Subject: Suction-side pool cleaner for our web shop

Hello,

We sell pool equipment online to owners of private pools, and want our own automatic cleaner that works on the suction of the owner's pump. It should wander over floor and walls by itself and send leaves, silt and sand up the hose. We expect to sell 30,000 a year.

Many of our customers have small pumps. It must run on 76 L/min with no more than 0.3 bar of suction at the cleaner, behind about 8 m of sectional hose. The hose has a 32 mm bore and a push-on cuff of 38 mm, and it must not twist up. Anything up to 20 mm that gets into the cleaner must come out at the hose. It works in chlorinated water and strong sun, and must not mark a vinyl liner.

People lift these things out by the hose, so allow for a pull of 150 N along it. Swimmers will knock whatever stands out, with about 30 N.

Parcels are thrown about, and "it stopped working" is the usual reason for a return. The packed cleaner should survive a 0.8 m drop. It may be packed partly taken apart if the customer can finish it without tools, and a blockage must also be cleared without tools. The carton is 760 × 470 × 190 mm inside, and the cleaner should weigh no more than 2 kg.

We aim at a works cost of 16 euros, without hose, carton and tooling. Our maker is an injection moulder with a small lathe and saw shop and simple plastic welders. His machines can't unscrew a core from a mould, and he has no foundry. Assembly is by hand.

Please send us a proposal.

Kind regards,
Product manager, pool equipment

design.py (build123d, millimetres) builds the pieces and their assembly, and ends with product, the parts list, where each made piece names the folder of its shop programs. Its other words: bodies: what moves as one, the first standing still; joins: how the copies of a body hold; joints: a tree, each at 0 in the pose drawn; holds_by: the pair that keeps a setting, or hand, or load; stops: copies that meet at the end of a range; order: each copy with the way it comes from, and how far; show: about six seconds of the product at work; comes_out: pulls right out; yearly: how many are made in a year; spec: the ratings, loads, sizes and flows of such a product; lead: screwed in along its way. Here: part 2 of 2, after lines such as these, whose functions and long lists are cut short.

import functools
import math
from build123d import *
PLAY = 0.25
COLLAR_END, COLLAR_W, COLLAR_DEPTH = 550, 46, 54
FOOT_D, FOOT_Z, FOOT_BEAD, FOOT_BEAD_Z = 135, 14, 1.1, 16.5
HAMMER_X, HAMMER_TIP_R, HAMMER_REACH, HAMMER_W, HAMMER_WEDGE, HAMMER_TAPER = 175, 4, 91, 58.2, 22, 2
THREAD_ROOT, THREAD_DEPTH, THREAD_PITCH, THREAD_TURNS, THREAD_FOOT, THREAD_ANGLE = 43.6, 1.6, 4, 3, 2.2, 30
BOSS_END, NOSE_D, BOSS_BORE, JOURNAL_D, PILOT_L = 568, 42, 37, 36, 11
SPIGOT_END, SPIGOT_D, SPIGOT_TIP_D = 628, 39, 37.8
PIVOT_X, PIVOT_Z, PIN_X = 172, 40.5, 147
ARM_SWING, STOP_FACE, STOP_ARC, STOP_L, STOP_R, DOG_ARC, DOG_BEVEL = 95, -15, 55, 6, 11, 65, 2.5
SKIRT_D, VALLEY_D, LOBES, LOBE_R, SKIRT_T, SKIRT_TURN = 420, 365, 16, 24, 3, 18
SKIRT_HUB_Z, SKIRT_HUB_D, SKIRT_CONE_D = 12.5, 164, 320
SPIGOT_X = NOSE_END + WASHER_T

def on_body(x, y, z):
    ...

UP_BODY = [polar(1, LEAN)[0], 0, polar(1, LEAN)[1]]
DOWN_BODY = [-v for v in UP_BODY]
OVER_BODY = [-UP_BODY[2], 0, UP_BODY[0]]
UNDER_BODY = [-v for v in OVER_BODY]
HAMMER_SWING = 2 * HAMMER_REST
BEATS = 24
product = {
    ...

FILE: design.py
    # No axis has a motor: the pump's suction, 76 L/min, throws the hammer from seat to seat, and buoyancy swings the float.
    "joints": [
        {"name": "skirt", "type": "hinge", "on": "body", "moves": "skirt", "at": [0, 0, SKIRT_HUB_Z + SKIRT_T / 2], "axis": [0, 0, 1]},
        # The hammer has no pin: suction draws its round tip into the socket, and the cover leaves it 1.3 mm of end play
        {"name": "hammer", "type": "hinge", "on": "body", "moves": "hammer", "at": on_body(HAMMER_X, 0, 0), "axis": [0, 1, 0], "range": [0, HAMMER_SWING], "holds_by": "load"},
        {"name": "float arm", "type": "hinge", "on": "body", "moves": "float", "at": on_body(PIVOT_X, 0, PIVOT_Z), "axis": [0, -1, 0], "range": [0, ARM_SWING], "holds_by": "load"},
        {"name": "swivel", "type": "hinge", "on": "body", "moves": "spigot", "at": on_body(SPIGOT_X, 0, 0), "axis": UP_BODY},
        # Not a working axis: the nut is tightened on the collar by hand, and comes off to clear the swivel.
        {"name": "swivel nut", "type": "screw", "on": "body", "moves": "nut", "at": on_body(COLLAR_END, 0, 0), "axis": UP_BODY, "pitch": THREAD_PITCH,
         "range": [0, 360 * (BOSS_END - COLLAR_END) / THREAD_PITCH], "comes_out": True, "holds_by": ["Swivel nut-1", "Body-1"]},
    ],
    "stops": [
        {"joint": "hammer", "at": 0, "between": ["Hammer-1", "Body-1"]},
        {"joint": "hammer", "at": HAMMER_SWING, "between": ["Hammer-1", "Body-1"]},
        {"joint": "float arm", "at": 0, "between": ["Left float half-1", "Body-1"]},
        {"joint": "float arm", "at": ARM_SWING, "between": ["Left float half-1", "Float bracket-1"]},
        {"joint": "swivel nut", "at": 0, "between": ["Swivel nut-1", "Body-1"]},
    ],
    "order": [
        {"put": ["Body-1"]},
        {"put": ["Divider-1"], "from": DOWN_BODY, "travel": 580},
        {"put": ["Hammer-1"], "from": DOWN_BODY, "travel": 230},
        {"put": ["Chamber cover-1"], "from": DOWN_BODY, "travel": 140},
        {"put": ["Thrust washer-1"], "from": UP_BODY, "travel": 20},
        {"put": ["Swivel spigot-1"], "from": UP_BODY, "travel": 30},
        {"put": ["Swivel nut-1"], "from": UP_BODY, "travel": 90, "lead": THREAD_PITCH, "at": on_body(COLLAR_END, 0, 0)},
        {"put": ["Pod cap-2"], "from": [0, 1, 0], "travel": 80},
        {"put": ["Ballast-1"], "from": [0, -1, 0], "travel": 110},
        {"put": ["Pod cap-1"], "from": [0, -1, 0], "travel": 80},
        {"put": ["Bump strip-1"], "from": UNDER_BODY, "travel": 50},
        {"put": ["Float bracket-1"], "from": OVER_BODY, "travel": 40},
        {"put": ["Bracket pin-1"], "from": [0, -1, 0], "travel": 100},
        {"group": "float", "steps": [{"put": ["Left float half-1"]}, {"put": ["Right float half-1"], "from": [0, -1, 0], "travel": 30}]},
        # The float comes down behind the pivot and slides forward, so that its dogs hook under it.
        {"put": ["@float"], "path": [[STOP_L * d + PLAY * o for d, o in zip(DOWN_BODY, OVER_BODY)], [60 * o for o in OVER_BODY]]},
        {"group": "axle", "steps": [{"put": ["Axle-1"]}, {"put": ["Pivot cap-1"], "from": [0, -1, 0], "travel": 30}]},
        {"put": ["@axle"], "from": [0, -1, 0], "travel": 120},
        {"put": ["Pivot cap-2"], "from": [0, 1, 0], "travel": 60},
        {"put": ["Skirt-1"], "from": [0, 0, -1], "travel": 40},
        {"put": ["Foot pad-1"], "from": [0, 0, -1], "travel": 40},
    ],
    "show": [
        {"move": {"hammer": HAMMER_SWING * (k % 2), "float arm": ARM_SWING * math.sin(math.pi * k / BEATS) ** 2, "skirt": 180 * k / BEATS, "swivel": 360 * k / BEATS}, "seconds": 0.25, "steady": True}
        for k in range(1, BEATS + 1)
    ],
    "spec": {
        "grams": 1650,
        "loads": [
            {"on": "Swivel spigot-1", "newtons": 150, "way": UP_BODY},  # pulled off the floor by its hose, against the suction
            {"on": "Chamber cover-1", "newtons": 125, "way": UP_BODY},  # 0.3 bar, with a leaf across it
            {"joint": "float arm", "newtons": 30},  # a swimmer's knock
        ],
        # Whichever seat the hammer shuts, the other passage is open; 76 L/min needs a way of 20 mm.
        "flows": [
            {"of": "water", "bar": 0.3, "in": [0, 0, FOOT_Z], "out": on_body(SPIGOT_END - 5, 0, 0), "open": {"hammer": at}, "bore": 20}
            for at in (0, HAMMER_SWING)
        ],
    },
}
